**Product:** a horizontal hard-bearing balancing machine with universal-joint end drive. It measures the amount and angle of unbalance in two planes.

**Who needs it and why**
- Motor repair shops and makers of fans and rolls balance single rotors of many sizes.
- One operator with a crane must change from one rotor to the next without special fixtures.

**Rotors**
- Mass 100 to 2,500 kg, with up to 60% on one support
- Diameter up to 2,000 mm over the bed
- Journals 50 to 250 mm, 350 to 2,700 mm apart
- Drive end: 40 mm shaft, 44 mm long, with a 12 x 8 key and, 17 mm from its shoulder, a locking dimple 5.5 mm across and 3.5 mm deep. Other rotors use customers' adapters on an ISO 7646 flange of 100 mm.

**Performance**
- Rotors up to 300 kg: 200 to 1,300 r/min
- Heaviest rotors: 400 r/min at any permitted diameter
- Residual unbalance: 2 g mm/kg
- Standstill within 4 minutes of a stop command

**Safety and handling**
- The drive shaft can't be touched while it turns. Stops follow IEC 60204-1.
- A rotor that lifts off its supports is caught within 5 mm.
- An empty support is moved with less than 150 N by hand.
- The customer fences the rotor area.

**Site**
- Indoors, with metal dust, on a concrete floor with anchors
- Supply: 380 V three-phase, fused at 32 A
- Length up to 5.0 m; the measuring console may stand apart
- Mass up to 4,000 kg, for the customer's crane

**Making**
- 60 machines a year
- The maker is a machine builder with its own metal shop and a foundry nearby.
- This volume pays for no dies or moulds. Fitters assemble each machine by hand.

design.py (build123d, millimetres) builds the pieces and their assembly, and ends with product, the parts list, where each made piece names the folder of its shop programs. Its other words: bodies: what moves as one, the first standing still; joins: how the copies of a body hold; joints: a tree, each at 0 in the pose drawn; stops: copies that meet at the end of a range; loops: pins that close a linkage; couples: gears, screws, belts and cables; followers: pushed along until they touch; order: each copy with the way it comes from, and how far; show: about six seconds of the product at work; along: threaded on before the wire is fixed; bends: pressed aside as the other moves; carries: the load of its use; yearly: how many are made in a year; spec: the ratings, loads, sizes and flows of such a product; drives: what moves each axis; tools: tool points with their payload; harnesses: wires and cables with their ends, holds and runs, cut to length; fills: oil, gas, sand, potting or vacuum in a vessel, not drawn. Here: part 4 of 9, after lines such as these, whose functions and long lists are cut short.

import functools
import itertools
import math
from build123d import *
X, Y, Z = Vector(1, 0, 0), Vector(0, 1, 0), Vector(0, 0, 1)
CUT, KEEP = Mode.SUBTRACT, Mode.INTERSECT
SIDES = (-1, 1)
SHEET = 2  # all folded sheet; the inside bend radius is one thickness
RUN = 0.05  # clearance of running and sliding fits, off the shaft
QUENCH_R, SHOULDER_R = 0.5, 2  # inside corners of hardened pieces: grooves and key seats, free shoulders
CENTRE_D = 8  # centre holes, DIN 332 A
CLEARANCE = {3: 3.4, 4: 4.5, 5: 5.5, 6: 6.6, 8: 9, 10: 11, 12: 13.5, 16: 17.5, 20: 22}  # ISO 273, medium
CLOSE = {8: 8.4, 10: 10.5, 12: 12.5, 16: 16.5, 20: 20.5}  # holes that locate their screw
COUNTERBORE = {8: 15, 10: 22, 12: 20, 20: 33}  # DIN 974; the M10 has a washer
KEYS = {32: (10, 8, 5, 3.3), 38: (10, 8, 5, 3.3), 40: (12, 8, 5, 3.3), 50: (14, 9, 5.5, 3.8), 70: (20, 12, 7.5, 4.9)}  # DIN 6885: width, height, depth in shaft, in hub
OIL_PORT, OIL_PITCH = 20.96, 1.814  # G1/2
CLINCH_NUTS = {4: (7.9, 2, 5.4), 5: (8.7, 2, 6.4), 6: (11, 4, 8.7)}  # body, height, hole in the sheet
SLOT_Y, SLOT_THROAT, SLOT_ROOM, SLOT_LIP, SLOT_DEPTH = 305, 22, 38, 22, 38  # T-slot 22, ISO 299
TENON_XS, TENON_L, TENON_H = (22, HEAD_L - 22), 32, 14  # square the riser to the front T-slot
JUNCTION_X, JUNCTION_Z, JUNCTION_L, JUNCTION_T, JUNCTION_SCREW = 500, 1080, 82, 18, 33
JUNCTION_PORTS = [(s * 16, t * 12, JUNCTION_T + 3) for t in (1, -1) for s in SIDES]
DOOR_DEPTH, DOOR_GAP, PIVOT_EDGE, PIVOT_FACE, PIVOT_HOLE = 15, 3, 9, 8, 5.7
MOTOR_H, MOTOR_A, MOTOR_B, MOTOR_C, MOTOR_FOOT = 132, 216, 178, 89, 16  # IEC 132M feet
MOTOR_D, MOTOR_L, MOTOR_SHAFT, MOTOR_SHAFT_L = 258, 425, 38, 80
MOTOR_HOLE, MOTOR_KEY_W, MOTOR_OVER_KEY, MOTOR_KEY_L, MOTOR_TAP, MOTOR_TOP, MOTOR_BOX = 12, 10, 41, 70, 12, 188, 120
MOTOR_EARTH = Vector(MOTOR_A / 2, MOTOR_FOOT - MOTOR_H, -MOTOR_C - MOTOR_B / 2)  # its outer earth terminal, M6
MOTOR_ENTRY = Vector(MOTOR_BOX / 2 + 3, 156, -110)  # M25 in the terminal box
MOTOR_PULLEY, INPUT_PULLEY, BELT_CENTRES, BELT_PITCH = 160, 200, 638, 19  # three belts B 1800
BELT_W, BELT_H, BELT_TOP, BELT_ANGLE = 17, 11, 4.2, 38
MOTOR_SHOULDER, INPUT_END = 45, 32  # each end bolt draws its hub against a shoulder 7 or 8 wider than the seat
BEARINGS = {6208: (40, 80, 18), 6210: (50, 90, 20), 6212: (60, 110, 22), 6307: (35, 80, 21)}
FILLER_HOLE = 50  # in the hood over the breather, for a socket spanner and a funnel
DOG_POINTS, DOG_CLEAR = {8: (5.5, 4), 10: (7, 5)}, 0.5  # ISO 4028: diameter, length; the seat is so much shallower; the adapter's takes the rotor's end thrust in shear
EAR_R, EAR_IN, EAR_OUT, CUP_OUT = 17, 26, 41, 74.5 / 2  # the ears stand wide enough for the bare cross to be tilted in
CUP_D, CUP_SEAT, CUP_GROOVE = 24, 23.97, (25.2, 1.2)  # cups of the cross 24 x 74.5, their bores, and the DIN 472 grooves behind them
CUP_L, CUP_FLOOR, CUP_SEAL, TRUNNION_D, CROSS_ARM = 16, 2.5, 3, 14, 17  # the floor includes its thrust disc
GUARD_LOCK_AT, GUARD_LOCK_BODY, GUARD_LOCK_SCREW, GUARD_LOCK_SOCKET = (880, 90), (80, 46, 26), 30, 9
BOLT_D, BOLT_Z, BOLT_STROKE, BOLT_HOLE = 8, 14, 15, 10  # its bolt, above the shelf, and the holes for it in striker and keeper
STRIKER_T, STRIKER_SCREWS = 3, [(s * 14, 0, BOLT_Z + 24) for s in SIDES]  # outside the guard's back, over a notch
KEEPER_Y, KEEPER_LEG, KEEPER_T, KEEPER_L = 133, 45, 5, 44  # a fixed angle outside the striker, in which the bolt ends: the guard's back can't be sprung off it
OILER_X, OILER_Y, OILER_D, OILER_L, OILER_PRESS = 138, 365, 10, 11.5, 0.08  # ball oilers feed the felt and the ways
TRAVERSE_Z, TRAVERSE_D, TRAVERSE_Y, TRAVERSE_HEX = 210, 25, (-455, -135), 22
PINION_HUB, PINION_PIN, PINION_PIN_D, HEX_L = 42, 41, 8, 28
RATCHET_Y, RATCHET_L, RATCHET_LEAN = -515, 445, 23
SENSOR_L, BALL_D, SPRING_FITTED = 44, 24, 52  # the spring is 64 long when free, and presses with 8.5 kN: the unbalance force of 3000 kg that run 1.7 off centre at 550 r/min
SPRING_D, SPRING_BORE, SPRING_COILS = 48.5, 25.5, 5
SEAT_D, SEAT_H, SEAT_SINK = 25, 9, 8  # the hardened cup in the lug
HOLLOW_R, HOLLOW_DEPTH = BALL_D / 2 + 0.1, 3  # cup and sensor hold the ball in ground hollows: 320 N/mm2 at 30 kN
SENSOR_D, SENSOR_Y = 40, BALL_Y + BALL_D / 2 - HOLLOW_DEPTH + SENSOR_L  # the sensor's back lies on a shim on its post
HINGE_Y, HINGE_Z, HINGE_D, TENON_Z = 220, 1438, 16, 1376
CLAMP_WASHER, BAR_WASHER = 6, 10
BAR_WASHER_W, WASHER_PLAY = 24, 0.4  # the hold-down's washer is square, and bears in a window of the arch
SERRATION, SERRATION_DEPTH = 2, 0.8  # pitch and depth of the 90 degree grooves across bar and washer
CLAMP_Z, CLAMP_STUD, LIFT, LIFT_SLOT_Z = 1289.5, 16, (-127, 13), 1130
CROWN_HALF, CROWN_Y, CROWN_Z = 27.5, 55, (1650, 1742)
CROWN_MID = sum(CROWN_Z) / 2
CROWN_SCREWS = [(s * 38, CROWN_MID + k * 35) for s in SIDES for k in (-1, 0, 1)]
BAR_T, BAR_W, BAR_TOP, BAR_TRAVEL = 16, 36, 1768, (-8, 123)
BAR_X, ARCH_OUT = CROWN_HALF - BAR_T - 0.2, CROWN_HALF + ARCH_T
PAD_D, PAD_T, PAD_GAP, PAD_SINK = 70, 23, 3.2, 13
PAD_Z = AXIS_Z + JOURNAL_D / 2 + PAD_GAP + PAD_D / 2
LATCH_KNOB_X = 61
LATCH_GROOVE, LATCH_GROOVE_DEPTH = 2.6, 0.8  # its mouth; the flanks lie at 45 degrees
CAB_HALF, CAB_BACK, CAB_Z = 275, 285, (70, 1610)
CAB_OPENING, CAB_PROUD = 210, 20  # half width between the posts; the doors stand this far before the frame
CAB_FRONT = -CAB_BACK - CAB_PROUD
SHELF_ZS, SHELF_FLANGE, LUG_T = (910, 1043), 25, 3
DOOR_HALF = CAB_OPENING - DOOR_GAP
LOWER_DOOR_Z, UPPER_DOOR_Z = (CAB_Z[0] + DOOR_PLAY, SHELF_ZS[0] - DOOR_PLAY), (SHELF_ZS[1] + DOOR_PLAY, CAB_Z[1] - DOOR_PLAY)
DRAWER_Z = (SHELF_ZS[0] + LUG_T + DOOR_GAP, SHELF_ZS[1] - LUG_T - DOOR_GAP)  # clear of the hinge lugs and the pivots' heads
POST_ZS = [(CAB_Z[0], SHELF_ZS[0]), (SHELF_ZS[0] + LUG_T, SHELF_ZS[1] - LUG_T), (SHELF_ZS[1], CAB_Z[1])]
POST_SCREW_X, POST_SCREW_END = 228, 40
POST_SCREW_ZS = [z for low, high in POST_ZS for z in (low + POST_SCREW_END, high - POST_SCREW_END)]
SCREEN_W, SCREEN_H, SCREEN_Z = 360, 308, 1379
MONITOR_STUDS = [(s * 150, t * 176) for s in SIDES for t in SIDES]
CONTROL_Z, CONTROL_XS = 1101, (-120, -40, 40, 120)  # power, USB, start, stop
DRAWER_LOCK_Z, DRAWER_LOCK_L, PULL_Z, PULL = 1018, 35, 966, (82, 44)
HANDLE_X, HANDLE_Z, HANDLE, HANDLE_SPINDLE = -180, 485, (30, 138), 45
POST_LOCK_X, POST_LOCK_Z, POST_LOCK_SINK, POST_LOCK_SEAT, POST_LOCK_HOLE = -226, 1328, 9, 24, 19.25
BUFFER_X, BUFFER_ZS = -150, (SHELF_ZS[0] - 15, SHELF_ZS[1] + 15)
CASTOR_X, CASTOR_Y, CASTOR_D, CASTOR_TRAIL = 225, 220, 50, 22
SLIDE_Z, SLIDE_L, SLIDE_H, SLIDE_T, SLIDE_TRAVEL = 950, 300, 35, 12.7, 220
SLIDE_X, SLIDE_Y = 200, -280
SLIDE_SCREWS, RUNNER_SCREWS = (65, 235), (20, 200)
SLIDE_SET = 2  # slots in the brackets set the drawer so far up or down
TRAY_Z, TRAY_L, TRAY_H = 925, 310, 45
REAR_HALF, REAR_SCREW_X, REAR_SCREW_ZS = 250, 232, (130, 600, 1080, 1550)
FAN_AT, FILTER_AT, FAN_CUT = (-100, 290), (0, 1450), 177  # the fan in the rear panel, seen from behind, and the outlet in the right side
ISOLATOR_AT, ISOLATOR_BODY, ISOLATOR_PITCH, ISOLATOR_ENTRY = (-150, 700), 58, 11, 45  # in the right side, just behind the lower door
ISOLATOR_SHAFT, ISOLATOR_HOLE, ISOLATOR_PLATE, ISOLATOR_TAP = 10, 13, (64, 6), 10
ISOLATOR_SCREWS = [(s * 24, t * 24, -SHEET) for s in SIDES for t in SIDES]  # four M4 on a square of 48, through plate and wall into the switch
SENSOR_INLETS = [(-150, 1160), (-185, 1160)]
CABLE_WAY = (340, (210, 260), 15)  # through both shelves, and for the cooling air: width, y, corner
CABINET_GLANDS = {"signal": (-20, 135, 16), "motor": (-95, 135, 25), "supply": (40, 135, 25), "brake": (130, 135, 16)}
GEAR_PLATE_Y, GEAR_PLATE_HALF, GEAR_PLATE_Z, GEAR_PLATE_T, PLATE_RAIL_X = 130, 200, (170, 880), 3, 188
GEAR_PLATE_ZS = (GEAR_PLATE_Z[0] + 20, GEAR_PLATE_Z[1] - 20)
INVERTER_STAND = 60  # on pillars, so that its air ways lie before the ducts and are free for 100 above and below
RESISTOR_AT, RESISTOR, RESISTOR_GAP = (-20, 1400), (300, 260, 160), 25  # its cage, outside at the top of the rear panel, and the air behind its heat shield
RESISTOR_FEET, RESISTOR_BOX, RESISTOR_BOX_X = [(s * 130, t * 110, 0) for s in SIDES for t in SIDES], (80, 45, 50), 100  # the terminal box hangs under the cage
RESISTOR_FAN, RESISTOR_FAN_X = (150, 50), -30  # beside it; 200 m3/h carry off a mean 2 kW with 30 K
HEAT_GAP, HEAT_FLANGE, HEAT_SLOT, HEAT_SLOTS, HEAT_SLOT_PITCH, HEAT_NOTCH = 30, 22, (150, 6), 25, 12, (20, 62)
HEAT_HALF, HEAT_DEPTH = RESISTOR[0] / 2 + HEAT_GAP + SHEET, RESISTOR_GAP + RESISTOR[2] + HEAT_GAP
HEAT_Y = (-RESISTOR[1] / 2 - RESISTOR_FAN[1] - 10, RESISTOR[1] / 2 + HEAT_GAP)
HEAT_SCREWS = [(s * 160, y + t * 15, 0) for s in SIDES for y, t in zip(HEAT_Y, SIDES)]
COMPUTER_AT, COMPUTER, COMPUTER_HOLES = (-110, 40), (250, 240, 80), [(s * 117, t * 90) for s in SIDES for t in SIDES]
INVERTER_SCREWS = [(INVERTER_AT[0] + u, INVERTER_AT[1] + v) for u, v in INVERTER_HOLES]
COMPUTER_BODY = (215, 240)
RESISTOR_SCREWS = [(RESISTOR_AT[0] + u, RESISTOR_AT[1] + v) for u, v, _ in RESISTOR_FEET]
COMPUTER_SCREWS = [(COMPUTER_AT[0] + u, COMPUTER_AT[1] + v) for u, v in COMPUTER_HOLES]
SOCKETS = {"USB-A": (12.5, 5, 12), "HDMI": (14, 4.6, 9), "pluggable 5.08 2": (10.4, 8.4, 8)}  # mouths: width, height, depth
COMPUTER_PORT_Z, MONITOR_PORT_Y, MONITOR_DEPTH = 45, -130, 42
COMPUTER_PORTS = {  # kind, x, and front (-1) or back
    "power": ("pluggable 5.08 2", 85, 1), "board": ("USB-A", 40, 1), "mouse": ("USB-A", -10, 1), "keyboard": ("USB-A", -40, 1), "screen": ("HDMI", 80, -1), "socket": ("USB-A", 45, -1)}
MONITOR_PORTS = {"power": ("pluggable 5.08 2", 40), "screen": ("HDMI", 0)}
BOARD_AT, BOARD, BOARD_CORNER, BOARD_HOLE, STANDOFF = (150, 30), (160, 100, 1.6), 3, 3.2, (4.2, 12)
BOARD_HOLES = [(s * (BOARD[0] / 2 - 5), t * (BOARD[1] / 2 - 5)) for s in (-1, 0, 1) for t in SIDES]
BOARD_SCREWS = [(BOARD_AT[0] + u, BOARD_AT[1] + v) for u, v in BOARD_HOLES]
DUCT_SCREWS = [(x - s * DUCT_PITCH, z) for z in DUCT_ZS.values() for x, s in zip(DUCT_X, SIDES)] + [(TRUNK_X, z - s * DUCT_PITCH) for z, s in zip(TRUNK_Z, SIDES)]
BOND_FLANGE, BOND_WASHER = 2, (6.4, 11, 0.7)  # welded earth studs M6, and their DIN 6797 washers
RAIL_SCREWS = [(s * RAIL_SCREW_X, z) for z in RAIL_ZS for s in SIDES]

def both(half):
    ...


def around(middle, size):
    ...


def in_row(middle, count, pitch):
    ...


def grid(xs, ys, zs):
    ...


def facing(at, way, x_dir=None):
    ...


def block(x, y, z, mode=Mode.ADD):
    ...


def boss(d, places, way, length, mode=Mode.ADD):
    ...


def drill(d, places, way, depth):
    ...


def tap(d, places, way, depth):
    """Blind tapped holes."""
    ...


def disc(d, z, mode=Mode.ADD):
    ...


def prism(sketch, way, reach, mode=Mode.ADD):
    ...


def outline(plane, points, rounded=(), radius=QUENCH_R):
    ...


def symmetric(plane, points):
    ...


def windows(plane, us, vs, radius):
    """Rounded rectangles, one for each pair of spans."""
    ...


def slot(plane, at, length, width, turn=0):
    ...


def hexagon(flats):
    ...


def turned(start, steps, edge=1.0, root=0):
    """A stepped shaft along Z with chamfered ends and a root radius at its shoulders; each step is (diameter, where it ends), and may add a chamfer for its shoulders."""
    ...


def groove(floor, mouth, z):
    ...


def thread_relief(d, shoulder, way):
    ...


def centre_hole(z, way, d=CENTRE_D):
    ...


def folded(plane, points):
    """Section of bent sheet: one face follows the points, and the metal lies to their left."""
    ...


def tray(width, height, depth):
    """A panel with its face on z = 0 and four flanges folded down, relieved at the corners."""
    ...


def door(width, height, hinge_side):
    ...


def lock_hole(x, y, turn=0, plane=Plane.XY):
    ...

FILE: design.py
def make_crown_block():
    high = both((CROWN_Z[1] - CROWN_Z[0]) / 2)
    with BuildPart() as crown:
        block(both(CROWN_HALF), both(CROWN_Y), high)
        block((BAR_X, CROWN_HALF), both(BAR_W / 2), high, CUT)
        drill(10, [(-CROWN_HALF, y, z - CROWN_MID) for y, z in [*CROWN_SCREWS, (0, CROWN_MID)]], X, 2 * CROWN_HALF)
    return crown.part


def serrations(face, way, heights, width):
    """V grooves along y in a face at that x; the metal lies along way."""
    with BuildSketch(Plane.XZ) as grooves:
        with Locations(*[(face, z) for z in heights]):
            Polygon((0, -way * SERRATION_DEPTH), (way * SERRATION_DEPTH, 0), (0, way * SERRATION_DEPTH), align=None)
    prism(grooves.sketch, Y, around(0, width), CUT)


def bar_grooves():
    below, above = (math.ceil((abs(end) + BAR_WASHER_W / 2) / SERRATION) for end in reversed(BAR_TRAVEL))
    return [CROWN_MID - PAD_Z + k * SERRATION for k in range(-below, above + 1)]


def washer_grooves():
    return in_row(0, BAR_WASHER_W // SERRATION, SERRATION)


def make_hold_down_bar():
    low, high = CROWN_MID - PAD_Z - BAR_TRAVEL[1] - 5, CROWN_MID - PAD_Z - BAR_TRAVEL[0] + 5
    with BuildPart() as bar:
        block((0, BAR_T), both(BAR_W / 2 - RUN), (-16, BAR_TOP - PAD_Z))
        prism(slot(Plane.YZ, (0, (low + high) / 2), high - low, 11, 90), X, (0, BAR_T), CUT)
        drill(10, [(0, 0, 0)], X, BAR_T)
        serrations(BAR_T, -1, bar_grooves(), BAR_W)
    return bar.part


def make_hold_down_pad():
    with BuildPart() as pad:
        turned(0, [(PAD_D, PAD_T)], 2)
        disc(CLOSE[10], (0, PAD_T), CUT)
        disc(COUNTERBORE[10], (PAD_T - PAD_SINK, PAD_T), CUT)
    return pad.part


def make_bar_washer():
    with BuildPart() as washer:  # its teeth take a rising journal's force from the bar into the arch
        prism(windows(Plane.YZ, [around(0, BAR_WASHER_W)], [around(0, BAR_WASHER_W)], 3), X, (0, BAR_WASHER))
        drill(CLEARANCE[10], [(0, 0, 0)], X, BAR_WASHER)
        serrations(0, 1, washer_grooves(), BAR_WASHER_W)
    return washer.part


def make_clamp_washer():
    return make_ring(CLOSE[CLAMP_STUD], 42, CLAMP_WASHER)


def make_latch_pin():
    flank = [((HINGE_D - RUN) / 2 - deep, LATCH_GROOVE / 2 - deep) for deep in both(LATCH_GROOVE_DEPTH)]
    with BuildPart() as pin:
        turned(-ARCH_OUT - 4, [(HINGE_D - RUN, ARCH_OUT), (22, ARCH_OUT + 4), (11, LATCH_KNOB_X - 11), (8, LATCH_KNOB_X)], 1.2)
        thread_relief(8, LATCH_KNOB_X - 11, 1)
        revolve(outline(Plane.XZ, flank + [(r, -z) for r, z in reversed(flank)]), Axis.Z, mode=CUT)
        centre_hole(-ARCH_OUT - 4, 1, CENTRE_D / 2)
    return pin.part


# ---------------------------------------------------------------- cabinet


def cabinet_side(s):
    points = [(s * x, y) for x, y in [(CAB_OPENING, -CAB_BACK), (CAB_HALF, -CAB_BACK), (CAB_HALF, CAB_BACK), (CAB_OPENING, CAB_BACK)]]
    with BuildPart() as side:
        prism(folded(Plane.XY, points[::s]), Z, (0, CAB_Z[1] - CAB_Z[0]))
        drill(CLEARANCE[5], [(s * POST_SCREW_X, -CAB_BACK, z - CAB_Z[0]) for z in POST_SCREW_ZS], Y, SHEET)
        drill(CLINCH_NUTS[5][2], [(s * REAR_SCREW_X, CAB_BACK, z - CAB_Z[0]) for z in REAR_SCREW_ZS], -Y, SHEET)
        if s < 0:
            prism(lock_hole(POST_LOCK_X, POST_LOCK_Z - CAB_Z[0], plane=Plane.XZ), Y, (-CAB_BACK, SHEET - CAB_BACK), CUT)  # its flats hold the barrel
        else:
            switch = Vector(CAB_HALF, ISOLATOR_AT[0], ISOLATOR_AT[1] - CAB_Z[0])
            drill(ISOLATOR_HOLE, [switch], -X, SHEET)
            drill(CLEARANCE[4], [switch + (0, u, v) for u, v, _ in ISOLATOR_SCREWS], -X, SHEET)
            block((CAB_HALF - SHEET, CAB_HALF), around(FILTER_AT[0], FAN_CUT), around(FILTER_AT[1] - CAB_Z[0], FAN_CUT), CUT)
    return side.part


def make_cabinet_left_side():
    return cabinet_side(-1)


def make_cabinet_right_side():
    return cabinet_side(1)


def cabinet_tray():
    tray(2 * (CAB_HALF - SHEET), 2 * (CAB_BACK - SHEET), SHELF_FLANGE)


def cable_way(wider=0):
    width, (front, back), corner = CABLE_WAY
    return windows(Plane.XY, [both(width / 2 + wider)], [(front - wider, back + wider)], corner + wider)


def make_cabinet_roof():
    with BuildPart() as roof:
        cabinet_tray()
    return roof.part


def make_cabinet_floor():
    with BuildPart() as floor:  # lies with its flanges up
        cabinet_tray()
        drill(CLOSE[10], grid(both(CASTOR_X), both(CASTOR_Y), [0]), -Z, SHEET)
    return floor.part


def make_lower_shelf():
    with BuildPart() as shelf:
        cabinet_tray()
        prism(cable_way(), Z, (-SHEET, 0), CUT)
        drill(CLINCH_NUTS[4][2], [(BUFFER_X, SHEET - CAB_BACK, BUFFER_ZS[0] - SHELF_ZS[0])], Y, SHEET)
    return shelf.part

def make_upper_shelf():
    with BuildPart() as shelf:  # lies with its flanges up, turned over about y
        cabinet_tray()
        prism(cable_way(), Z, (-SHEET, 0), CUT)
        prism(slot(Plane.XY, (0, CAB_FRONT + DRAWER_LOCK_L + 1), 84, 6), Z, (-SHEET, 0), CUT)  # the drawer lock's cam enters here
        drill(CLINCH_NUTS[5][2], [(-x, y) for x, y in COMPUTER_SCREWS], -Z, SHEET)
        drill(STANDOFF[0], [(-x, y) for x, y in BOARD_SCREWS], -Z, SHEET)
        drill(CLINCH_NUTS[4][2], [(-BUFFER_X, SHEET - CAB_BACK, SHELF_ZS[1] - BUFFER_ZS[1])], Y, SHEET)
    return shelf.part


def corner_post(k, lock=False):
    half, wide = (POST_ZS[k][1] - POST_ZS[k][0]) / 2, CAB_HALF - CAB_OPENING
    with BuildPart() as post:  # its back lies on y = 0 and it thins toward -x
        prism(outline(Plane.XY, [(0, 0), (-wide, 0), (-wide, -2), (-6, -CAB_PROUD), (0, -CAB_PROUD)]), Z, both(half))
        tap(5, grid([CAB_OPENING - POST_SCREW_X], [0], both(half - POST_SCREW_END)), -Y, 10)
        if lock:
            at = Vector(POST_LOCK_X + CAB_OPENING, -CAB_PROUD, POST_LOCK_Z - sum(POST_ZS[k]) / 2)
            drill(POST_LOCK_HOLE, [at], Y, CAB_PROUD)
            drill(POST_LOCK_SEAT, [at], Y, POST_LOCK_SINK)
    return post.part


def make_lower_post():
    return corner_post(0)


def make_middle_post():
    return corner_post(1)


def make_upper_post():
    return corner_post(2)


def make_lock_post():
    return corner_post(2, lock=True)


def make_hinge_lug():
    with BuildPart() as lug:
        prism(windows(Plane.XY, [(-18, 10)], [(-PIVOT_FACE, 55)], 3), Z, (0, LUG_T))
        disc(PIVOT_HOLE, (0, LUG_T), CUT)
    return lug.part


def make_lower_door():
    with BuildPart() as panel:
        door(2 * DOOR_HALF, LOWER_DOOR_Z[1] - LOWER_DOOR_Z[0], 1)
        prism(lock_hole(HANDLE_X, HANDLE_Z + HANDLE_SPINDLE - sum(LOWER_DOOR_Z) / 2), Z, (-SHEET, 0), CUT)
    return panel.part


def make_screen_door():
    middle = sum(UPPER_DOOR_Z) / 2
    with BuildPart() as panel:
        door(2 * DOOR_HALF, UPPER_DOOR_Z[1] - UPPER_DOOR_Z[0], 1)
        prism(windows(Plane.XY, [both(SCREEN_W / 2)], [around(SCREEN_Z - middle, SCREEN_H)], 2), Z, (-SHEET, 0), CUT)
        drill(22.5, grid(CONTROL_XS, [CONTROL_Z - middle], [0]), -Z, SHEET)  # for 22 mm devices, IEC 60947-5-1
        for x in CONTROL_XS:
            block(around(x, 3.2), (CONTROL_Z - middle, CONTROL_Z - middle + 13), (-SHEET, 0), CUT)
    return panel.part


def make_lock_keeper():
    with BuildPart() as keeper:  # the post lock's cam enters its slot
        prism(windows(Plane.XY, [(2 * SHEET, 42)], [both(40)], 2), Z, (0, SHEET))
        block((POST_LOCK_SINK + 19, POST_LOCK_SINK + 22.4), both(30), (0, SHEET), CUT)
    return keeper.part


def make_drawer_front():
    middle = sum(DRAWER_Z) / 2
    with BuildPart() as front:
        tray(2 * DOOR_HALF, DRAWER_Z[1] - DRAWER_Z[0], DOOR_DEPTH)
        prism(lock_hole(0, DRAWER_LOCK_Z - middle, 90), Z, (-SHEET, 0), CUT)
        block(both(PULL[0] / 2 - 4), around(PULL_Z - middle, PULL[1] - 8), (-SHEET, 0), CUT)
    return front.part


def make_drawer_tray():
    half = SLIDE_X - SLIDE_T
    with BuildPart() as part:
        prism(folded(Plane.XZ, [(-half, TRAY_H), (-half, 0), (half, 0), (half, TRAY_H)]), Y, (0, TRAY_L - 2 * SHEET))
        prism(folded(Plane.YZ, [(0, 0), (TRAY_L, 0), (TRAY_L, TRAY_H)]), X, both(half - 2 * SHEET))
        drill(CLEARANCE[4], [(-half, SLIDE_Y + y - CAB_FRONT - SHEET, SLIDE_Z - TRAY_Z) for y in RUNNER_SCREWS], X, 2 * half)
    return part.part


def make_slide_bracket():
    high = SLIDE_Z - SHELF_ZS[0]
    with BuildPart() as bracket:
        prism(folded(Plane.XZ, [(0, high + 22), (0, 0), (25, 0)]), Y, both(SLIDE_L / 2 - 45))
        for y in SLIDE_SCREWS:
            prism(slot(Plane.YZ, (y - SLIDE_L / 2, high), CLEARANCE[4] + 2 * SLIDE_SET, CLEARANCE[4], 90), X, (0, SHEET), CUT)
    return bracket.part


def make_rear_panel():
    with BuildPart() as panel:  # y is the height above the floor
        prism(windows(Plane.XY, [both(REAR_HALF)], [(CAB_Z[0] + 4, CAB_Z[1] - 4)], 4), Z, (-SHEET, 0))
        drill(CLEARANCE[5], grid(both(REAR_SCREW_X), REAR_SCREW_ZS, [0]), -Z, SHEET)
        block(around(FAN_AT[0], FAN_CUT), around(FAN_AT[1], FAN_CUT), (-SHEET, 0), CUT)
        for x, y, d in CABINET_GLANDS.values():
            drill(d + 0.5, [(x, y)], -Z, SHEET)
        drill(CLEARANCE[6], RESISTOR_SCREWS, -Z, SHEET)
        drill(CLINCH_NUTS[5][2], [Vector(RESISTOR_AT) + at for at in HEAT_SCREWS], -Z, SHEET)
        drill(CLOSE[12], SENSOR_INLETS, -Z, SHEET)
    return panel.part


def make_resistor_guard():
    (low, high), (notch, notch_deep) = HEAT_Y, HEAT_NOTCH
    xs = in_row(0, HEAT_SLOTS, HEAT_SLOT_PITCH)
    with BuildPart() as guard:  # its flanges lie on z = 0, and y is up
        prism(folded(Plane.YZ, [(low - SHEET - HEAT_FLANGE, 0), (low, 0), (low, HEAT_DEPTH), (high, HEAT_DEPTH), (high, 0), (high + SHEET + HEAT_FLANGE, 0)]), X, both(HEAT_HALF))
        for y, row in ((low, [x for x in xs if abs(x - RESISTOR_BOX_X) > notch]), (high + SHEET, xs)):
            with BuildSketch(Plane.XZ.offset(-y)):
                with Locations(*[(x, RESISTOR_GAP + RESISTOR[2] / 2) for x in row]):
                    SlotOverall(*HEAT_SLOT, rotation=90)
            extrude(amount=SHEET, mode=CUT)
        prism(slot(Plane.XZ, (RESISTOR_BOX_X, 0), 2 * notch_deep, notch, 90), Y, (low - SHEET - HEAT_FLANGE, low), CUT)  # passes over the lead
        drill(CLEARANCE[5], HEAT_SCREWS, Z, SHEET)
    return guard.part


def make_resistor_guard_side():
    with BuildPart() as side:
        prism(outline(Plane.YZ, [(HEAT_Y[0], 0), (HEAT_Y[1], 0), (HEAT_Y[1], HEAT_DEPTH), (HEAT_Y[0], HEAT_DEPTH)], [(y, HEAT_DEPTH) for y in HEAT_Y], SHEET), X, around(0, SHEET))
    return side.part


def make_plate_rail():
    with BuildPart() as rail:  # stands between floor and shelf; its face lies on z = 0, and y is the height above the floor
        prism(folded(Plane.XZ, [(15, -15), (15, 0), (-15, 0), (-15, -15)]), Y, (CAB_Z[0] + SHEET, SHELF_ZS[0] - SHEET))
        drill(CLINCH_NUTS[6][2], grid([0], GEAR_PLATE_ZS, [0]), -Z, SHEET)
    return rail.part


def make_mounting_plate():
    with BuildPart() as plate:  # its face lies on z = 0, and y is the height above the floor
        prism(windows(Plane.XY, [both(GEAR_PLATE_HALF)], [GEAR_PLATE_Z], 4), Z, (-GEAR_PLATE_T, 0))
        drill(CLEARANCE[6], grid(both(PLATE_RAIL_X), GEAR_PLATE_ZS, [0]), -Z, GEAR_PLATE_T)
        drill(4, INVERTER_SCREWS + DUCT_SCREWS, -Z, GEAR_PLATE_T)
        drill(5, RAIL_SCREWS, -Z, GEAR_PLATE_T)
    return plate.part


def make_measuring_board():
    with BuildPart() as board:
        prism(windows(Plane.XY, [both(BOARD[0] / 2)], [both(BOARD[1] / 2)], BOARD_CORNER), Z, (0, BOARD[2]))
        drill(BOARD_HOLE, BOARD_HOLES, Z, BOARD[2])
    return board.part


# ---------------------------------------------------------------- standard and bought parts

CAP_HEADS = {4: (7, 3), 5: (8.5, 4), 6: (10, 5), 8: (13, 6), 10: (16, 8), 12: (18, 10), 16: (24, 14), 20: (30, 17)}  # ISO 4762: head, key
BUTTON_HEADS = {3: (5.7, 1.65, 2), 4: (7.6, 2.2, 2.5), 5: (9.5, 2.75, 3), 6: (10.5, 3.3, 4)}  # ISO 7380: head, height, key
SPRING_PINS = {6: (1.2, 1.3, 26.04), 8: (1.5, 1.8, 42.76), 10: (2, 2.2, 70.16)}  # ISO 8752: wall, taper, kN in double shear
WASHERS = {6: (6.4, 12, 1.6), 10: (10.5, 20, 2), 16: (17, 30, 3)}  # ISO 7089: hole, outside, thickness
HEXAGONS = {4: (7, 2.8, 3.2), 6: (10, 4, 5.2), 8: (13, 5.3, 6.8), 10: (16, 6.4, 8.4), 12: (18, 7.5, 10.8), 16: (24, 10, 14.8)}  # ISO 4017 and 4032: flats, head, nut


@functools.cache
def make_cap_screw(d, length):
    head, key = CAP_HEADS[d]
    with BuildPart() as screw:
        turned(-length, [(d, 0), (head, d)], 0.6)
        prism(hexagon(key), Z, (0.45 * d, d), CUT)
    return screw.part


@functools.cache
def make_button_screw(d, length):
    head, high, key = BUTTON_HEADS[d]
    with BuildPart() as screw:
        with BuildSketch(Plane.XZ):
            with BuildLine():
                Polyline((0.22 * head + 0.2, high), (0, high), (0, -length), (d / 2, -length), (d / 2, 0), (head / 2, 0), (head / 2, 0.15 * high))
                RadiusArc((head / 2, 0.15 * high), (0.22 * head + 0.2, high), -0.6 * head)
            make_face()
        revolve(axis=Axis.Z)
        prism(hexagon(key), Z, (0.4 * high, high), CUT)
    return screw.part


@functools.cache
def make_bolt(d, length):
    with BuildPart() as bolt:
        turned(-length, [(d, 1)], 0.6)
        prism(hexagon(HEXAGONS[d][0]), Z, (0, HEXAGONS[d][1]))
    return bolt.part


@functools.cache
def make_nut(d, flats=None, high=None):
    with BuildPart() as nut:
        prism(hexagon(flats or HEXAGONS[d][0]), Z, (0, high or HEXAGONS[d][2]))
        Hole(d / 2)
    return nut.part


def make_lock_nut():
    with BuildPart() as nut:  # M10, with a nylon insert
        prism(hexagon(HEXAGONS[10][0]), Z, (0, HEXAGONS[10][2]))
        turned(0, [(15, 11.4)])
        Hole(5)
    return nut.part


def make_cap_nut():
    with BuildPart() as nut:  # DIN 1587 M12
        disc(17.1, (0, 24))
        fillet(nut.edges().sort_by(Axis.Z)[-1], 8.3)
        prism(hexagon(18), Z, (0, 9.6))
        disc(12, (0, 14.4), CUT)
    return nut.part


def make_clinch_nut(d):
    body, high, shank = CLINCH_NUTS[d]
    with BuildPart() as nut:
        disc(body, (0, high))
        disc(shank, (-0.9, 0))
        Hole(d / 2)
    return nut.part


def make_set_screw(d, length):
    with BuildPart() as screw:
        turned(-length, [(d, 0)], 0.6)
        prism(hexagon(d / 2), Z, (-0.3 * d, 0), CUT)
    return screw.part


@functools.cache
def make_dog_screw(d, length):
    point, long = DOG_POINTS[d]
    with BuildPart() as screw:  # ISO 4028, standing on its point
        turned(0, [(point - 2 * RUN, long), (d, length, 0.6)], 0.2)
        prism(hexagon(d / 2), Z, (length - 0.4 * d, length), CUT)
    return screw.part


def make_pin(d, length):
    with BuildPart() as pin:
        turned(0, [(d, length)], 0.5)
    return pin.part


def make_spring_pin(d, length):
    wall, taper, _ = SPRING_PINS[d]
    with BuildPart() as pin:
        disc(d, (-length, 0))
        chamfer(pin.edges().filter_by(GeomType.CIRCLE), taper, wall / 2)
        Hole(d / 2 - wall)
        block(both(0.06 * d), (-d, 0), (-length, 0), CUT)
    return pin.part


def make_weld_stud():
    with BuildPart() as stud:
        turned(0, [(5.5, 1), (3.5, 2), (4, 10)], 0.2)
    return stud.part


def make_earth_stud():
    with BuildPart() as stud:
        turned(0, [(14, BOND_FLANGE), (6, 14)], 0.4)
    return stud.part


def make_stud(d, length):
    with BuildPart() as stud:
        turned(-length, [(d, 0)], 0.6)
    return stud.part


@functools.cache
def make_ring(inside, outside, width):
    with BuildPart() as ring:
        disc(outside, (0, width))
        Hole(inside / 2)
    return ring.part


def make_toothed_washer(inside, outside, thick):
    with BuildPart() as washer:
        add(make_ring(inside, outside, thick))
        with PolarLocations(outside / 2, 8):
            Box(2, 1.8, 2 * thick, mode=CUT)
    return washer.part


def make_inner_ring(number):
    inside, outside, width = BEARINGS[number]
    return make_ring(inside, inside + 0.32 * (outside - inside), width)


def make_outer_ring(number):
    inside, outside, width = BEARINGS[number]
    with BuildPart() as ring:
        turned(0, [(outside, width)], QUENCH_R)
        disc(inside + 0.32 * (outside - inside) + 0.6, (0, width), CUT)
    return ring.part


def make_circlip(groove, thick, lug, back, hole, gap):
    inner, across = groove / 2, gap / 2 + hole
    with BuildPart() as clip:
        with BuildSketch() as flat:
            with Locations((0, 0.2 * back)):
                Circle(inner + 0.8 * back)
            with Locations(*[(x, -0.6 * inner) for x in both(across)]):
                Rectangle(2 * hole, inner + lug, align=(Align.CENTER, Align.MAX))
            Circle(inner + lug, mode=KEEP)
            Circle(inner, mode=CUT)
            Rectangle(gap, inner + 2 * lug, align=(Align.CENTER, Align.MAX), mode=CUT)
            fillet(flat.vertices(), 0.15 * back)
            with Locations(*[(x, -math.sqrt((inner + lug - hole) ** 2 - across**2)) for x in both(across)]):
                Circle(hole / 2, mode=CUT)
        extrude(amount=thick)
    return clip.part


def make_bore_circlip(inside, width, outside):
    with BuildPart() as clip:
        disc(outside, (0, width))
        Hole(inside / 2)
        block(both(inside / 12), (-outside, 0), (0, width), CUT)
    return clip.part


def make_e_clip(inside, outside, thick):
    with BuildPart() as clip:
        disc(outside, (0, thick))
        Hole(inside / 2)
        block((0, outside), both(0.4 * inside), (0, thick), CUT)
    return clip.part


def make_o_ring(inside, cord):
    with BuildPart() as ring:
        Torus((inside + cord) / 2, cord / 2)
    return ring.part


def make_eye_bolt():
    with BuildPart() as bolt:  # DIN 580 M12
        turned(-20.5, [(12, 0), (30, 10)])
        with Locations(facing((0, 0, 26.5), X)):
            Torus(21, 6)
        groove(12, 30, (-1, 0))
    return bolt.part


def make_tenon():
    with BuildPart() as key:
        prism(slot(Plane.XY, (0, 0), TENON_L, SLOT_THROAT), Z, both(TENON_H / 2))
    return key.part


def make_key(d, length):
    width, high, depth, _ = KEYS[d]
    with BuildPart() as key:  # lies in its seat, about the shaft's axis
        prism(slot(Plane.XZ, (0, 0), length, width, 90), Y, (d / 2 - depth, d / 2 - depth + high))
        chamfer(key.edges().filter_by(Plane.XZ), QUENCH_R)
    return key.part


def make_shaft_seal(shaft, outside, width):
    with BuildPart() as seal:
        r, rim = shaft / 2, outside / 2
        revolve(outline(Plane.XZ, [(rim, 0), (rim, width), (r + 1, width), (r, 2), (r + 1, 1), (r + 3, 1), (r + 3, width - 2), (rim - 2, width - 2), (rim - 2, 0)]), Axis.Z)
    return seal.part


def make_t_nut():
    with BuildPart() as nut:  # DIN 508, 22 x M20; its shoulders lie on z = 0
        prism(symmetric(Plane.YZ, [(17.5, -14), (17.5, 0), (10.8, 0), (10.8, 14)]), X, both(17.5))
        Hole(10)
    return nut.part


def make_joint_cross():
    with BuildPart() as cross:  # its four ends bear on the thrust discs in the cups, which centre it without play
        disc(CROSS_ARM + 5, around(0, CROSS_ARM + 2))
        for way in (X, -X, Y, -Y):
            boss(CROSS_ARM, [way * 6], way, CUP_OUT - CUP_L - CUP_SEAL - 6)
            boss(TRUNNION_D, [way * 6], way, CUP_OUT - CUP_FLOOR - 6)
    return cross.part


def make_needle_cup():
    with BuildPart() as cup:  # standing on its closed end, with the lip seal on its mouth
        turned(0, [(CUP_D, CUP_L, 0.5), (CUP_D - 2, CUP_L + CUP_SEAL)], 0.3)
        disc(TRUNNION_D + 0.01, (CUP_FLOOR, CUP_L + CUP_SEAL), CUT)
    return cup.part


def make_ball(d, centre=0):
    with BuildPart() as ball:
        with Locations((0, 0, centre)):
            Sphere(d / 2)
    return ball.part


def make_ball_knob(d, high, thread, depth):
    with BuildPart() as knob:  # DIN 319 C, standing on its flat
        with Locations((0, 0, high - d / 2)):
            Sphere(d / 2)
        disc(2 * d, (-d, 0), CUT)
        disc(thread, (0, depth + 1), CUT)
        chamfer(knob.edges().group_by(Axis.Z)[0].sort_by(SortBy.RADIUS)[0], 0.08 * thread)
    return knob.part


def make_die_spring():
    with BuildPart() as spring:
        disc(SPRING_D, (0, SPRING_FITTED))
        Hole(SPRING_BORE / 2)
        with BuildSketch(Plane.XZ):
            with Locations(*[(SPRING_D / 2, SPRING_FITTED * k / SPRING_COILS) for k in range(1, SPRING_COILS)]):
                Rectangle((SPRING_D - SPRING_BORE) / 2, 0.15 * SPRING_FITTED / SPRING_COILS)
        revolve(axis=Axis.Z, mode=CUT)
    return spring.part


def make_clamping_stud(d, stud, hub, collar, seat, high):
    with BuildPart() as insert:
        turned(-stud, [(d, 0), (collar, seat), (0.62 * hub, seat + 0.3 * high), (0.24 * hub, 0.88 * high), (0.46 * hub, 0.98 * high)], 0.6)
        block(both(0.25 * hub), both(0.035 * hub), (0.93 * high, high), CUT)
    return insert.part


def make_clamping_lever(long, tip, hub, collar, seat, high):
    with BuildPart() as lever:
        for x, z, w, h in [(0, 0.7 * high, 0.62, 0.5), (0.3 * long, 0.86 * high, 0.54, 0.42), (0.65 * long, tip - 0.42 * hub, 0.64, 0.44), (long, tip - 0.2 * hub, 0.68, 0.4)]:
            with BuildSketch(Plane((x, 0, z), x_dir=Y, z_dir=X)):
                Ellipse(w * hub / 2, h * hub / 2)
        loft()
        fillet(lever.edges().group_by(Axis.X)[-1], 0.1 * hub)
        with Locations((0, 0, seat)):
            Cone(hub / 2, 0.44 * hub, high - seat, align=(Align.CENTER, Align.CENTER, Align.MIN))
        fillet(lever.edges().filter_by(GeomType.CIRCLE).group_by(Axis.Z)[-1], 0.08 * hub)
        disc(0.62 * hub + 0.2, (seat, seat + 0.3 * high + 0.3), CUT)
        disc(0.24 * hub + 0.2, (0, high), CUT)
        disc(0.46 * hub + 0.3, (0.88 * high - collar / 4 - 2.5, 2 * high), CUT)  # room to lift it off its teeth
    return lever.part


def make_plunger_body(d, length, ball):
    with BuildPart() as body:
        turned(-length, [(d, 0)], d / 15)
        disc(ball + 0.1, (-1.75 * ball, 0), CUT)
        block(both(d / 2), both(d / 12), (-length, d / 5 - length), CUT)
    return body.part


def make_drain_cock():
    with BuildPart() as cock:  # drawn shut; a hose on its nozzle leads the oil out through the inspection opening
        disc(OIL_PORT, (-12, 0))
        prism(hexagon(27), Z, (0, 30))
        disc(13, (30, 55))
        disc(10, (30, 55), CUT)
        boss(10, [(0, 0, 20)], Y, 17)
    return cock.part


def make_hole_plug():
    with BuildPart() as plug:
        turned(-8, [(FILLER_HOLE + 0.8, -SHEET), (FILLER_HOLE - 0.2, 0), (FILLER_HOLE + 6, 2)])
        disc(FILLER_HOLE - 3, (-8, 0), CUT)
    return plug.part


def make_oil_plug(head, high):
    with BuildPart() as plug:
        disc(OIL_PORT, (-12, 0))
        prism(hexagon(27), Z, (0, 8))
        disc(head, (0, high))
    return plug.part


def make_oiler():
    with BuildPart() as oiler:
        turned(-OILER_L, [(OILER_D + OILER_PRESS, 0)], 0.5)
        disc(OILER_D / 2, (-OILER_D / 4, 0), CUT)
        with Locations((0, 0, -OILER_D / 4)):
            Sphere(0.24 * OILER_D)
    return oiler.part


def make_belt():
    lean = math.asin((MOTOR_PULLEY - INPUT_PULLEY) / 2 / BELT_CENTRES)
    out = Vector(math.sin(lean), math.cos(lean))
    first, second = out * (MOTOR_PULLEY / 2), out * (INPUT_PULLEY / 2) + X * BELT_CENTRES
    narrow = BELT_W / 2 - BELT_H * math.tan(math.radians(BELT_ANGLE / 2))
    with BuildPart() as belt:
        with BuildLine() as path:
            Line(first, second)
            ThreePointArc(second, (BELT_CENTRES + INPUT_PULLEY / 2, 0), (second.X, -second.Y))
            Line((second.X, -second.Y), (first.X, -first.Y))
            ThreePointArc((first.X, -first.Y), (-MOTOR_PULLEY / 2, 0), first)
        with BuildSketch(Plane(origin=first, x_dir=out, z_dir=second - first)):
            Polygon((BELT_TOP, -BELT_W / 2), (BELT_TOP, BELT_W / 2), (BELT_TOP - BELT_H, narrow), (BELT_TOP - BELT_H, -narrow), align=None)
        sweep(path=path.wire())
    return belt.part


def make_motor_housing():
    front, back = -0.14 * MOTOR_D, -MOTOR_L + 0.4 * MOTOR_D  # the finned part
    with BuildPart() as housing:
        with Locations((0, 0, front)):
            Cylinder(MOTOR_D * 0.44, front - back, align=(Align.CENTER, Align.CENTER, Align.MAX))
            Cylinder(MOTOR_D * 0.48, MOTOR_D * 0.12, align=(Align.CENTER, Align.CENTER, Align.MAX))  # front shield
            Cylinder(MOTOR_D * 0.46, MOTOR_D * 0.09, align=(Align.CENTER, Align.CENTER, Align.MIN))
            Cylinder(MOTOR_D * 0.2, -front - 1, align=(Align.CENTER, Align.CENTER, Align.MIN))  # bearing seat
        long = MOTOR_B + 3 * MOTOR_HOLE
        with Locations((0, -MOTOR_H, -MOTOR_C - MOTOR_B / 2)):
            with Locations((MOTOR_A / 2 + 1.4 * MOTOR_HOLE, 0, 0)):
                Box(MOTOR_A / 2 + 1.4 * MOTOR_HOLE - 0.26 * MOTOR_D, MOTOR_FOOT, long, align=(Align.MAX, Align.MIN, Align.CENTER))  # feet
            with Locations((-MOTOR_A / 2 - 1.4 * MOTOR_HOLE, 0, 0)):
                Box(MOTOR_A / 2 + 1.4 * MOTOR_HOLE - 0.26 * MOTOR_D, MOTOR_FOOT, long, align=(Align.MIN, Align.MIN, Align.CENTER))
            with Locations((0.3 * MOTOR_D, 0, 0), (-0.3 * MOTOR_D, 0, 0)):
                Box(0.08 * MOTOR_D, MOTOR_H - 0.25 * MOTOR_D, long, align=(Align.CENTER, Align.MIN, Align.CENTER))
        with Locations(*[Location((x, -MOTOR_H, z), (90, 0, 0)) for x in (-MOTOR_A / 2, MOTOR_A / 2) for z in (-MOTOR_C, -MOTOR_C - MOTOR_B)]):
            Cylinder(MOTOR_HOLE / 2, 3 * MOTOR_FOOT, mode=Mode.SUBTRACT)
        with Locations((0, MOTOR_TOP - 1, front - MOTOR_BOX * 0.62)):
            Box(MOTOR_BOX, MOTOR_TOP - MOTOR_D * 0.4, MOTOR_BOX, align=(Align.CENTER, Align.MAX, Align.CENTER))  # terminal box
        with Locations((0, MOTOR_TOP - 4, front - MOTOR_BOX * 0.62)):
            Box(MOTOR_BOX + 4, 8, MOTOR_BOX + 4)  # its lid
            with GridLocations(MOTOR_BOX - 10, 0.1, 2, 1):
                with Locations((0, 4, MOTOR_BOX / 2 - 5), (0, 4, 5 - MOTOR_BOX / 2)):
                    Box(6, 2, 6, mode=Mode.SUBTRACT)  # screws, sunk
        block(both(MOTOR_BOX / 2 - 4), (MOTOR_H, MOTOR_TOP - 8), around(MOTOR_ENTRY.Z, MOTOR_BOX - 10), CUT)
        block((4 - MOTOR_BOX / 2, 20 - MOTOR_BOX / 2), (MOTOR_H, MOTOR_ENTRY.Y + 10), around(MOTOR_ENTRY.Z, 60))  # terminals U, V, W, PE
        boss(34, [MOTOR_ENTRY], -X, 10)
        drill(25, [MOTOR_ENTRY], -X, 10)
        drill(6, [MOTOR_EARTH], -Y, 12)
        Cylinder(MOTOR_SHAFT / 2 + 0.1, 3 * MOTOR_L, mode=Mode.SUBTRACT)
        disc(MOTOR_SHOULDER + 0.2, (-MOTOR_L / 2, 0), CUT)
        with Locations((0, 0, (front + back) / 2)):
            Cylinder(0.22 * MOTOR_D + 0.5, (front - back) / 2 + 6, mode=Mode.SUBTRACT)  # the rotor's room
        with BuildSketch(Plane.XY.offset(front)):
            with PolarLocations(MOTOR_D * 0.45, 36):
                Rectangle(MOTOR_D * 0.1, MOTOR_D * 0.018)
        extrude(amount=back - front)  # cooling fins
    return housing.part


def make_motor_cowl():
    with BuildPart() as cowl:
        with Locations((0, 0, -MOTOR_L)):
            Cylinder(MOTOR_D / 2, MOTOR_D * 0.4, align=(Align.CENTER, Align.CENTER, Align.MIN))
        fillet(cowl.edges().group_by(Axis.Z)[0], MOTOR_D * 0.05)
        with Locations((0, 0, 3 - MOTOR_L)):
            Cylinder(MOTOR_D * 0.47, MOTOR_D, align=(Align.CENTER, Align.CENTER, Align.MIN), mode=Mode.SUBTRACT)
        with BuildSketch(Plane.XY.offset(-MOTOR_L)):
            for k in (0.36, 0.3, 0.24, 0.18, 0.12):
                Circle(MOTOR_D * (k + 0.018))
                Circle(MOTOR_D * (k - 0.018), mode=Mode.SUBTRACT)
            with PolarLocations(0, 3):
                Rectangle(MOTOR_D, MOTOR_D * 0.04, mode=Mode.SUBTRACT)  # spokes
        extrude(amount=4, mode=Mode.SUBTRACT)  # air grille
    return cowl.part


def make_motor_shaft():
    with BuildPart() as shaft:
        with Locations((0, 0, MOTOR_SHAFT_L)):
            Cylinder(MOTOR_SHAFT / 2, MOTOR_SHAFT_L + MOTOR_L - 0.1 * MOTOR_D, align=(Align.CENTER, Align.CENTER, Align.MAX))
        chamfer(shaft.edges().group_by(Axis.Z)[-1], MOTOR_SHAFT * 0.05)
        disc(MOTOR_SHOULDER, (-MOTOR_L / 2, 0))
        with Locations((0, MOTOR_OVER_KEY - MOTOR_SHAFT / 2, MOTOR_SHAFT_L / 2)):
            Box(MOTOR_KEY_W, MOTOR_SHAFT / 2, MOTOR_KEY_L, align=(Align.CENTER, Align.MAX, Align.CENTER))  # key
        with Locations((0, 0, MOTOR_SHAFT_L)):
            Cylinder(MOTOR_TAP / 2, 4 * MOTOR_TAP, mode=Mode.SUBTRACT)
        with Locations((0, 0, 0.13 * MOTOR_D - MOTOR_L / 2)):
            Cylinder(0.22 * MOTOR_D, MOTOR_L / 2 - 0.27 * MOTOR_D)  # rotor
        with Locations((0, 0, -MOTOR_L + 0.2 * MOTOR_D)):
            Cylinder(MOTOR_D * 0.1, MOTOR_D * 0.16)  # fan
            with PolarLocations(MOTOR_D * 0.22, 7):
                Box(MOTOR_D * 0.28, 3, MOTOR_D * 0.16)
    return shaft.part


def make_guard_lock():
    long, wide, high = GUARD_LOCK_BODY
    with BuildPart() as lock:
        prism(windows(Plane.XY, [around(0, long)], [around(0, wide)], 4), Z, (0, high))
        boss(12, [(-long / 2, 0, BOLT_Z)], -X, GUARD_LOCK_SOCKET)
        drill(BOLT_D + 2 * RUN, [(0, -BOLT_STROKE, BOLT_Z)], Y, wide)
        drill(CLEARANCE[5], grid(both(GUARD_LOCK_SCREW), [0], [0]), Z, high)
    return lock.part


def make_guard_striker():
    with BuildPart() as striker:
        prism(windows(Plane.XZ, [both(22)], [(0, BOLT_Z + 32)], 4), Y, (0, STRIKER_T))
        drill(BOLT_HOLE, [(0, 0, BOLT_Z)], Y, STRIKER_T)
        drill(CLEARANCE[5], STRIKER_SCREWS, Y, STRIKER_T)
    return striker.part


def make_guard_bolt():
    with BuildPart() as bolt:
        boss(BOLT_D, [(0, 0, BOLT_Z)], Y, KEEPER_Y + 1 - GUARD_LOCK_AT[1])
    return bolt.part


def make_proximity_sensor():
    with BuildPart() as sensor:  # senses along +z from z = 0
        turned(-60, [(12, -50), (10.6, -42), (12, 0)], 0.4)
    return sensor.part


def ball_hollow(face):
    with Locations((0, 0, face - HOLLOW_DEPTH + HOLLOW_R)):
        Sphere(HOLLOW_R, mode=CUT)


def make_force_sensor():
    with BuildPart() as sensor:
        turned(0, [(SENSOR_D, SENSOR_L - 8), (SEAT_D, SENSOR_L)])
        disc(10, (0, 14), CUT)
        ball_hollow(SENSOR_L)
    return sensor.part


def make_ball_cup():
    with BuildPart() as cup:
        turned(0, [(SEAT_D - RUN, SEAT_H)], 0.3)
        ball_hollow(SEAT_H)
    return cup.part


def make_panel_fitting(d, behind, head, high):
    """A threaded barrel behind z = 0 with its head before it: socket or buffer."""
    with BuildPart() as fitting:
        turned(-behind, [(d, 0), (head, high)])
    return fitting.part


def socket_mouth(kind, place):
    width, height, depth = SOCKETS[kind]
    with Locations(place):
        Box(width, height, 2 * depth, mode=CUT)


def make_usb_socket():
    with BuildPart() as socket:
        add(make_panel_fitting(22, 24, 28, 3))
        socket_mouth("USB-A", Pos(0, 0, 3))
    return socket.part


def make_gland(d, cable):
    with BuildPart() as gland:  # tightened on its cable
        turned(-10, [(d, 0), (d + 3, d + 5)], 2)
        prism(hexagon(d + 5), Z, (0, 7))
        prism(hexagon(d + 5), Z, (9, max(d - 3, 14)))
        disc(cable + 0.1, (-10, d + 5), CUT)
    return gland.part


def make_junction_box():
    with BuildPart() as box:  # its lead leaves at -y
        prism(windows(Plane.XY, [both(27)], [both(JUNCTION_L / 2)], 5), Z, (0, JUNCTION_T))
        boss(15, JUNCTION_PORTS, -Z, 3)
        drill(12, JUNCTION_PORTS, -Z, 10)
        boss(8, JUNCTION_PORTS, -Z, 10)
        drill(CLEARANCE[4], grid([0], both(JUNCTION_SCREW), [0]), Z, JUNCTION_T)
    return box.part


def make_ratchet():
    with BuildPart() as ratchet:  # the handle points to -y
        turned(-12, [(74, 12)], 3)
        boss(16, [(0, 0, 0)], -Y, RATCHET_L)
        boss(22, [(0, -RATCHET_L, 0)], Y, 200)
        disc(36.1, both(12), CUT)
    return ratchet.part


def make_ratchet_socket():
    mouth = TRAVERSE_Y[0] + HEX_L - RATCHET_Y
    with BuildPart() as socket:
        turned(-14, [(40, -12.1), (36, 12.1), (38, mouth)])
        prism(hexagon(TRAVERSE_HEX + 0.1), Z, (mouth - HEX_L - 2, mouth), CUT)
    return socket.part


def make_lock_barrel(long, plate=None):
    with BuildPart() as barrel:
        disc(19, (-long, 0))
        block(both(10), both(8), (-long, 0), KEEP)
        if plate:
            prism(windows(Plane.XY, [both(plate[0] / 2)], [around(HANDLE_SPINDLE, plate[1])], 4), Z, (0, 2.5))
        else:
            disc(23, (0, 2.5))
        disc(13.1, (-long, 2.5), CUT)
    return barrel.part


def make_lock_cam(long, reach):
    with BuildPart() as cam:
        prism(slot(Plane.XY, (reach / 2 - 4, 0), reach + 8, 16), Z, (-long - 2.2, -long - 0.2))
    return cam.part


def make_lock_plug(long, grip=None):
    face = grip[2] if grip else 2.6
    with BuildPart() as plug:
        disc(13, (-long - 0.2, 2.6))
        if grip:
            prism(windows(Plane.XY, [grip[0]], [grip[1]], 3), Z, (2.6, face))
        block(both(1.2), both(4), (face - 12.6, face), CUT)  # keyway
    return plug.part


def make_button_body():
    with BuildPart() as body:
        disc(29.5, (0, 11))
        chamfer(body.edges().sort_by(Axis.Z)[-1], 2.2)
        disc(22, (-18, 0))
        disc(22.8, (1, 11), CUT)
        block(both(1.5), around(11, 2.4), (-1.6, 0))  # key for the notch in the door
    return body.part


def make_button_cap():
    with BuildPart() as cap:
        disc(22.5, (5.2, 17))
        fillet(cap.edges().sort_by(Axis.Z)[-1], 0.8)
    return cap.part


def make_button_contacts():
    screws = grid([-10], both(14), [-52])
    with BuildPart() as contacts:
        prism(windows(Plane.XY, [both(15)], [both(20)], 2), Z, (-24, -14))
        disc(22.1, (-18, -14), CUT)
        block(around(-10, 9.6), both(19), (-52, -24))
        drill(6.6, screws, Z, 4)
        boss(5.6, [Vector(at) + Z * 1.8 for at in screws], Z, 2.4)
    return contacts.part


def make_stop_button_body():
    with BuildPart() as body:
        disc(29.5, (0, 11))
        fillet(body.edges().sort_by(Axis.Z)[-1], 1.2)
        disc(22, (-13, 0))
        disc(18.3, (5, 11), CUT)
    return body.part


def make_stop_button_head():
    with BuildPart() as head:
        disc(30, (20, 39))
        fillet(head.edges().sort_by(Axis.Z)[-1], 9.5)
        fillet(head.edges().sort_by(Axis.Z)[0], 1.5)
        disc(18, (10.2, 30))
    return head.part


def make_stop_button_contacts():
    with BuildPart() as contacts:
        prism(windows(Plane.XY, [around(0, 29.5)], [around(0, 29.5)], 2), Z, (-19, -13))
        for x in both(5):
            block(around(x, 9.7), both(19), (-47, -19))
            for y in both(19):
                block(around(x, 4.5), around(y, 12), around(-39, 4.5), CUT)  # the wire goes in here
        drill(6.5, grid(both(5), both(14), [-47]), Z, 1.5)
    return contacts.part


def make_isolator_contacts():
    half = ISOLATOR_BODY / 2
    with BuildPart() as contacts:
        prism(windows(Plane.XY, [both(half)], [both(half)], 2), Z, (-66, -SHEET))
        disc(ISOLATOR_SHAFT + 2 * RUN, (-10, -SHEET), CUT)
        drill(4, ISOLATOR_SCREWS, -Z, ISOLATOR_TAP)
        for s in SIDES:
            drill(7, grid(in_row(0, 5, ISOLATOR_PITCH), [s * half], [-ISOLATOR_ENTRY]), Y * -s, 8)
    return contacts.part

def make_isolator_plate():
    wide, thick = ISOLATOR_PLATE
    with BuildPart() as plate:
        prism(windows(Plane.XY, [around(0, wide)], [around(0, wide)], 4), Z, (0, thick))
        disc(ISOLATOR_SHAFT + 2 * RUN, (0, thick), CUT)
        drill(CLEARANCE[4], ISOLATOR_SCREWS, Z, SHEET + thick)
    return plate.part


def make_isolator_knob():
    with BuildPart() as knob:
        turned(-9.9, [(ISOLATOR_SHAFT, ISOLATOR_PLATE[1] + 2 * RUN), (44, 12)])
        prism(slot(Plane.XY, (0, 0), 50, 12, 90), Z, (8, 32))
    return knob.part


def make_drawer_pull():
    w, h = PULL[0] / 2, PULL[1] / 2
    with BuildPart() as pull:
        prism(windows(Plane.XY, [both(w)], [both(h)], 3), Z, (0, 2))
        block(both(w - 4), both(h - 4), (-16, 0))
        block(both(10), both(h - 3.4), (-SHEET - 2, -SHEET))  # barbs
        block(both(w - 6), both(h - 6), (-14, 2), CUT)
    return pull.part


def monitor_port(name):
    kind, x = MONITOR_PORTS[name]
    return kind, facing((x, MONITOR_PORT_Y, -MONITOR_DEPTH), -Z, X)


def make_monitor():
    with BuildPart() as monitor:  # its bezel lies on z = 0, behind the door
        block(both(186), both(164), (-MONITOR_DEPTH, 0))
        block(both(170), both(186), (-SHEET, 0))
        block(both(169), both(142), (-2, 0), CUT)
        drill(5.8, MONITOR_STUDS, -Z, SHEET)
        for name in MONITOR_PORTS:
            socket_mouth(*monitor_port(name))
    return monitor.part


def make_slab(width, depth, high, radius):
    with BuildPart() as slab:
        prism(windows(Plane.XY, [both(width / 2)], [both(depth / 2)], radius), Z, (0, high))
    return slab.part


def make_keyboard():
    with BuildPart() as keyboard:
        prism(windows(Plane.XY, [both(142)], [both(60)], 6), Z, (0, 14))
        with Locations((0, 0, 16)), GridLocations(19, 19, 14, 5):
            Box(16, 16, 4)
    return keyboard.part


def make_mouse():
    with BuildPart() as mouse:
        prism(slot(Plane.XY, (0, 0), 100, 56, 90), Z, (0, 32))
        fillet(mouse.edges().group_by(Axis.Z)[-1], 20)
    return mouse.part


def make_flanged_unit(size, body, holes, d):
    """A cased unit on a 3 mm back plate."""
    with BuildPart() as unit:
        block(both(size[0] / 2), both(size[1] / 2), (0, 3))
        prism(windows(Plane.XY, [both(body[0] / 2)], [both(body[1] / 2)], 4), Z, (0, size[2]))
        drill(CLEARANCE[d], holes, Z, 3)
    return unit.part


def computer_port(name):
    kind, x, side = COMPUTER_PORTS[name]
    return kind, facing((x, side * COMPUTER_BODY[1] / 2, COMPUTER_PORT_Z), Y * side, X)


def make_computer():
    with BuildPart() as computer:
        add(make_flanged_unit(COMPUTER, COMPUTER_BODY, COMPUTER_HOLES, 5))
        with Locations((0, 0, COMPUTER[2])), GridLocations(10, 1, 20, 1):
            Box(6, COMPUTER[1], 24, mode=CUT)  # cooling fins
        for name in COMPUTER_PORTS:
            socket_mouth(*computer_port(name))
    return computer.part


def make_braking_resistor():
    (wide, high, deep), (fan, fan_high), wall = RESISTOR, RESISTOR_FAN, 1.5
    reach = (RESISTOR_GAP, RESISTOR_GAP + deep)
    inlet = Vector(RESISTOR_FAN_X, -high / 2 - fan_high, sum(reach) / 2)
    with BuildPart() as cage:  # wound tubes in a steel duct, with the fan below and slots above
        block(around(0, wide), around(0, high), reach)
        block(both(wide / 2 - wall), both(high / 2 - wall), (reach[0] + wall, reach[1] - wall), CUT)
        with Locations(*grid(in_row(0, 23, HEAT_SLOT_PITCH), [high / 2], [inlet.Z])):
            Box(HEAT_SLOT[1], 2 * wall, deep - 20, mode=CUT)
        boss(50, grid([-wide / 2], in_row(0, 3, 80), in_row(inlet.Z, 2, 70)), X, wide)
        boss(fan, [inlet], Y, fan_high)
        drill(fan - 6, [inlet], Y, fan_high + wall)
        boss(0.4 * fan, [inlet], Y, fan_high)
        block(around(inlet.X, fan - 2), (inlet.Y, inlet.Y + 5), around(inlet.Z, 10))
        block(around(RESISTOR_BOX_X, RESISTOR_BOX[0]), (-high / 2 - RESISTOR_BOX[1], -high / 2), (reach[0], reach[0] + RESISTOR_BOX[2]))
        boss(20, RESISTOR_FEET, Z, RESISTOR_GAP)
        drill(6, RESISTOR_FEET, Z, 16)
    return cage.part


def make_inverter_pillar():
    with BuildPart() as pillar:
        prism(hexagon(8), Z, (0, INVERTER_STAND))
        disc(4, (-8, 0))
        disc(4, (INVERTER_STAND - 10, INVERTER_STAND), CUT)
    return pillar.part
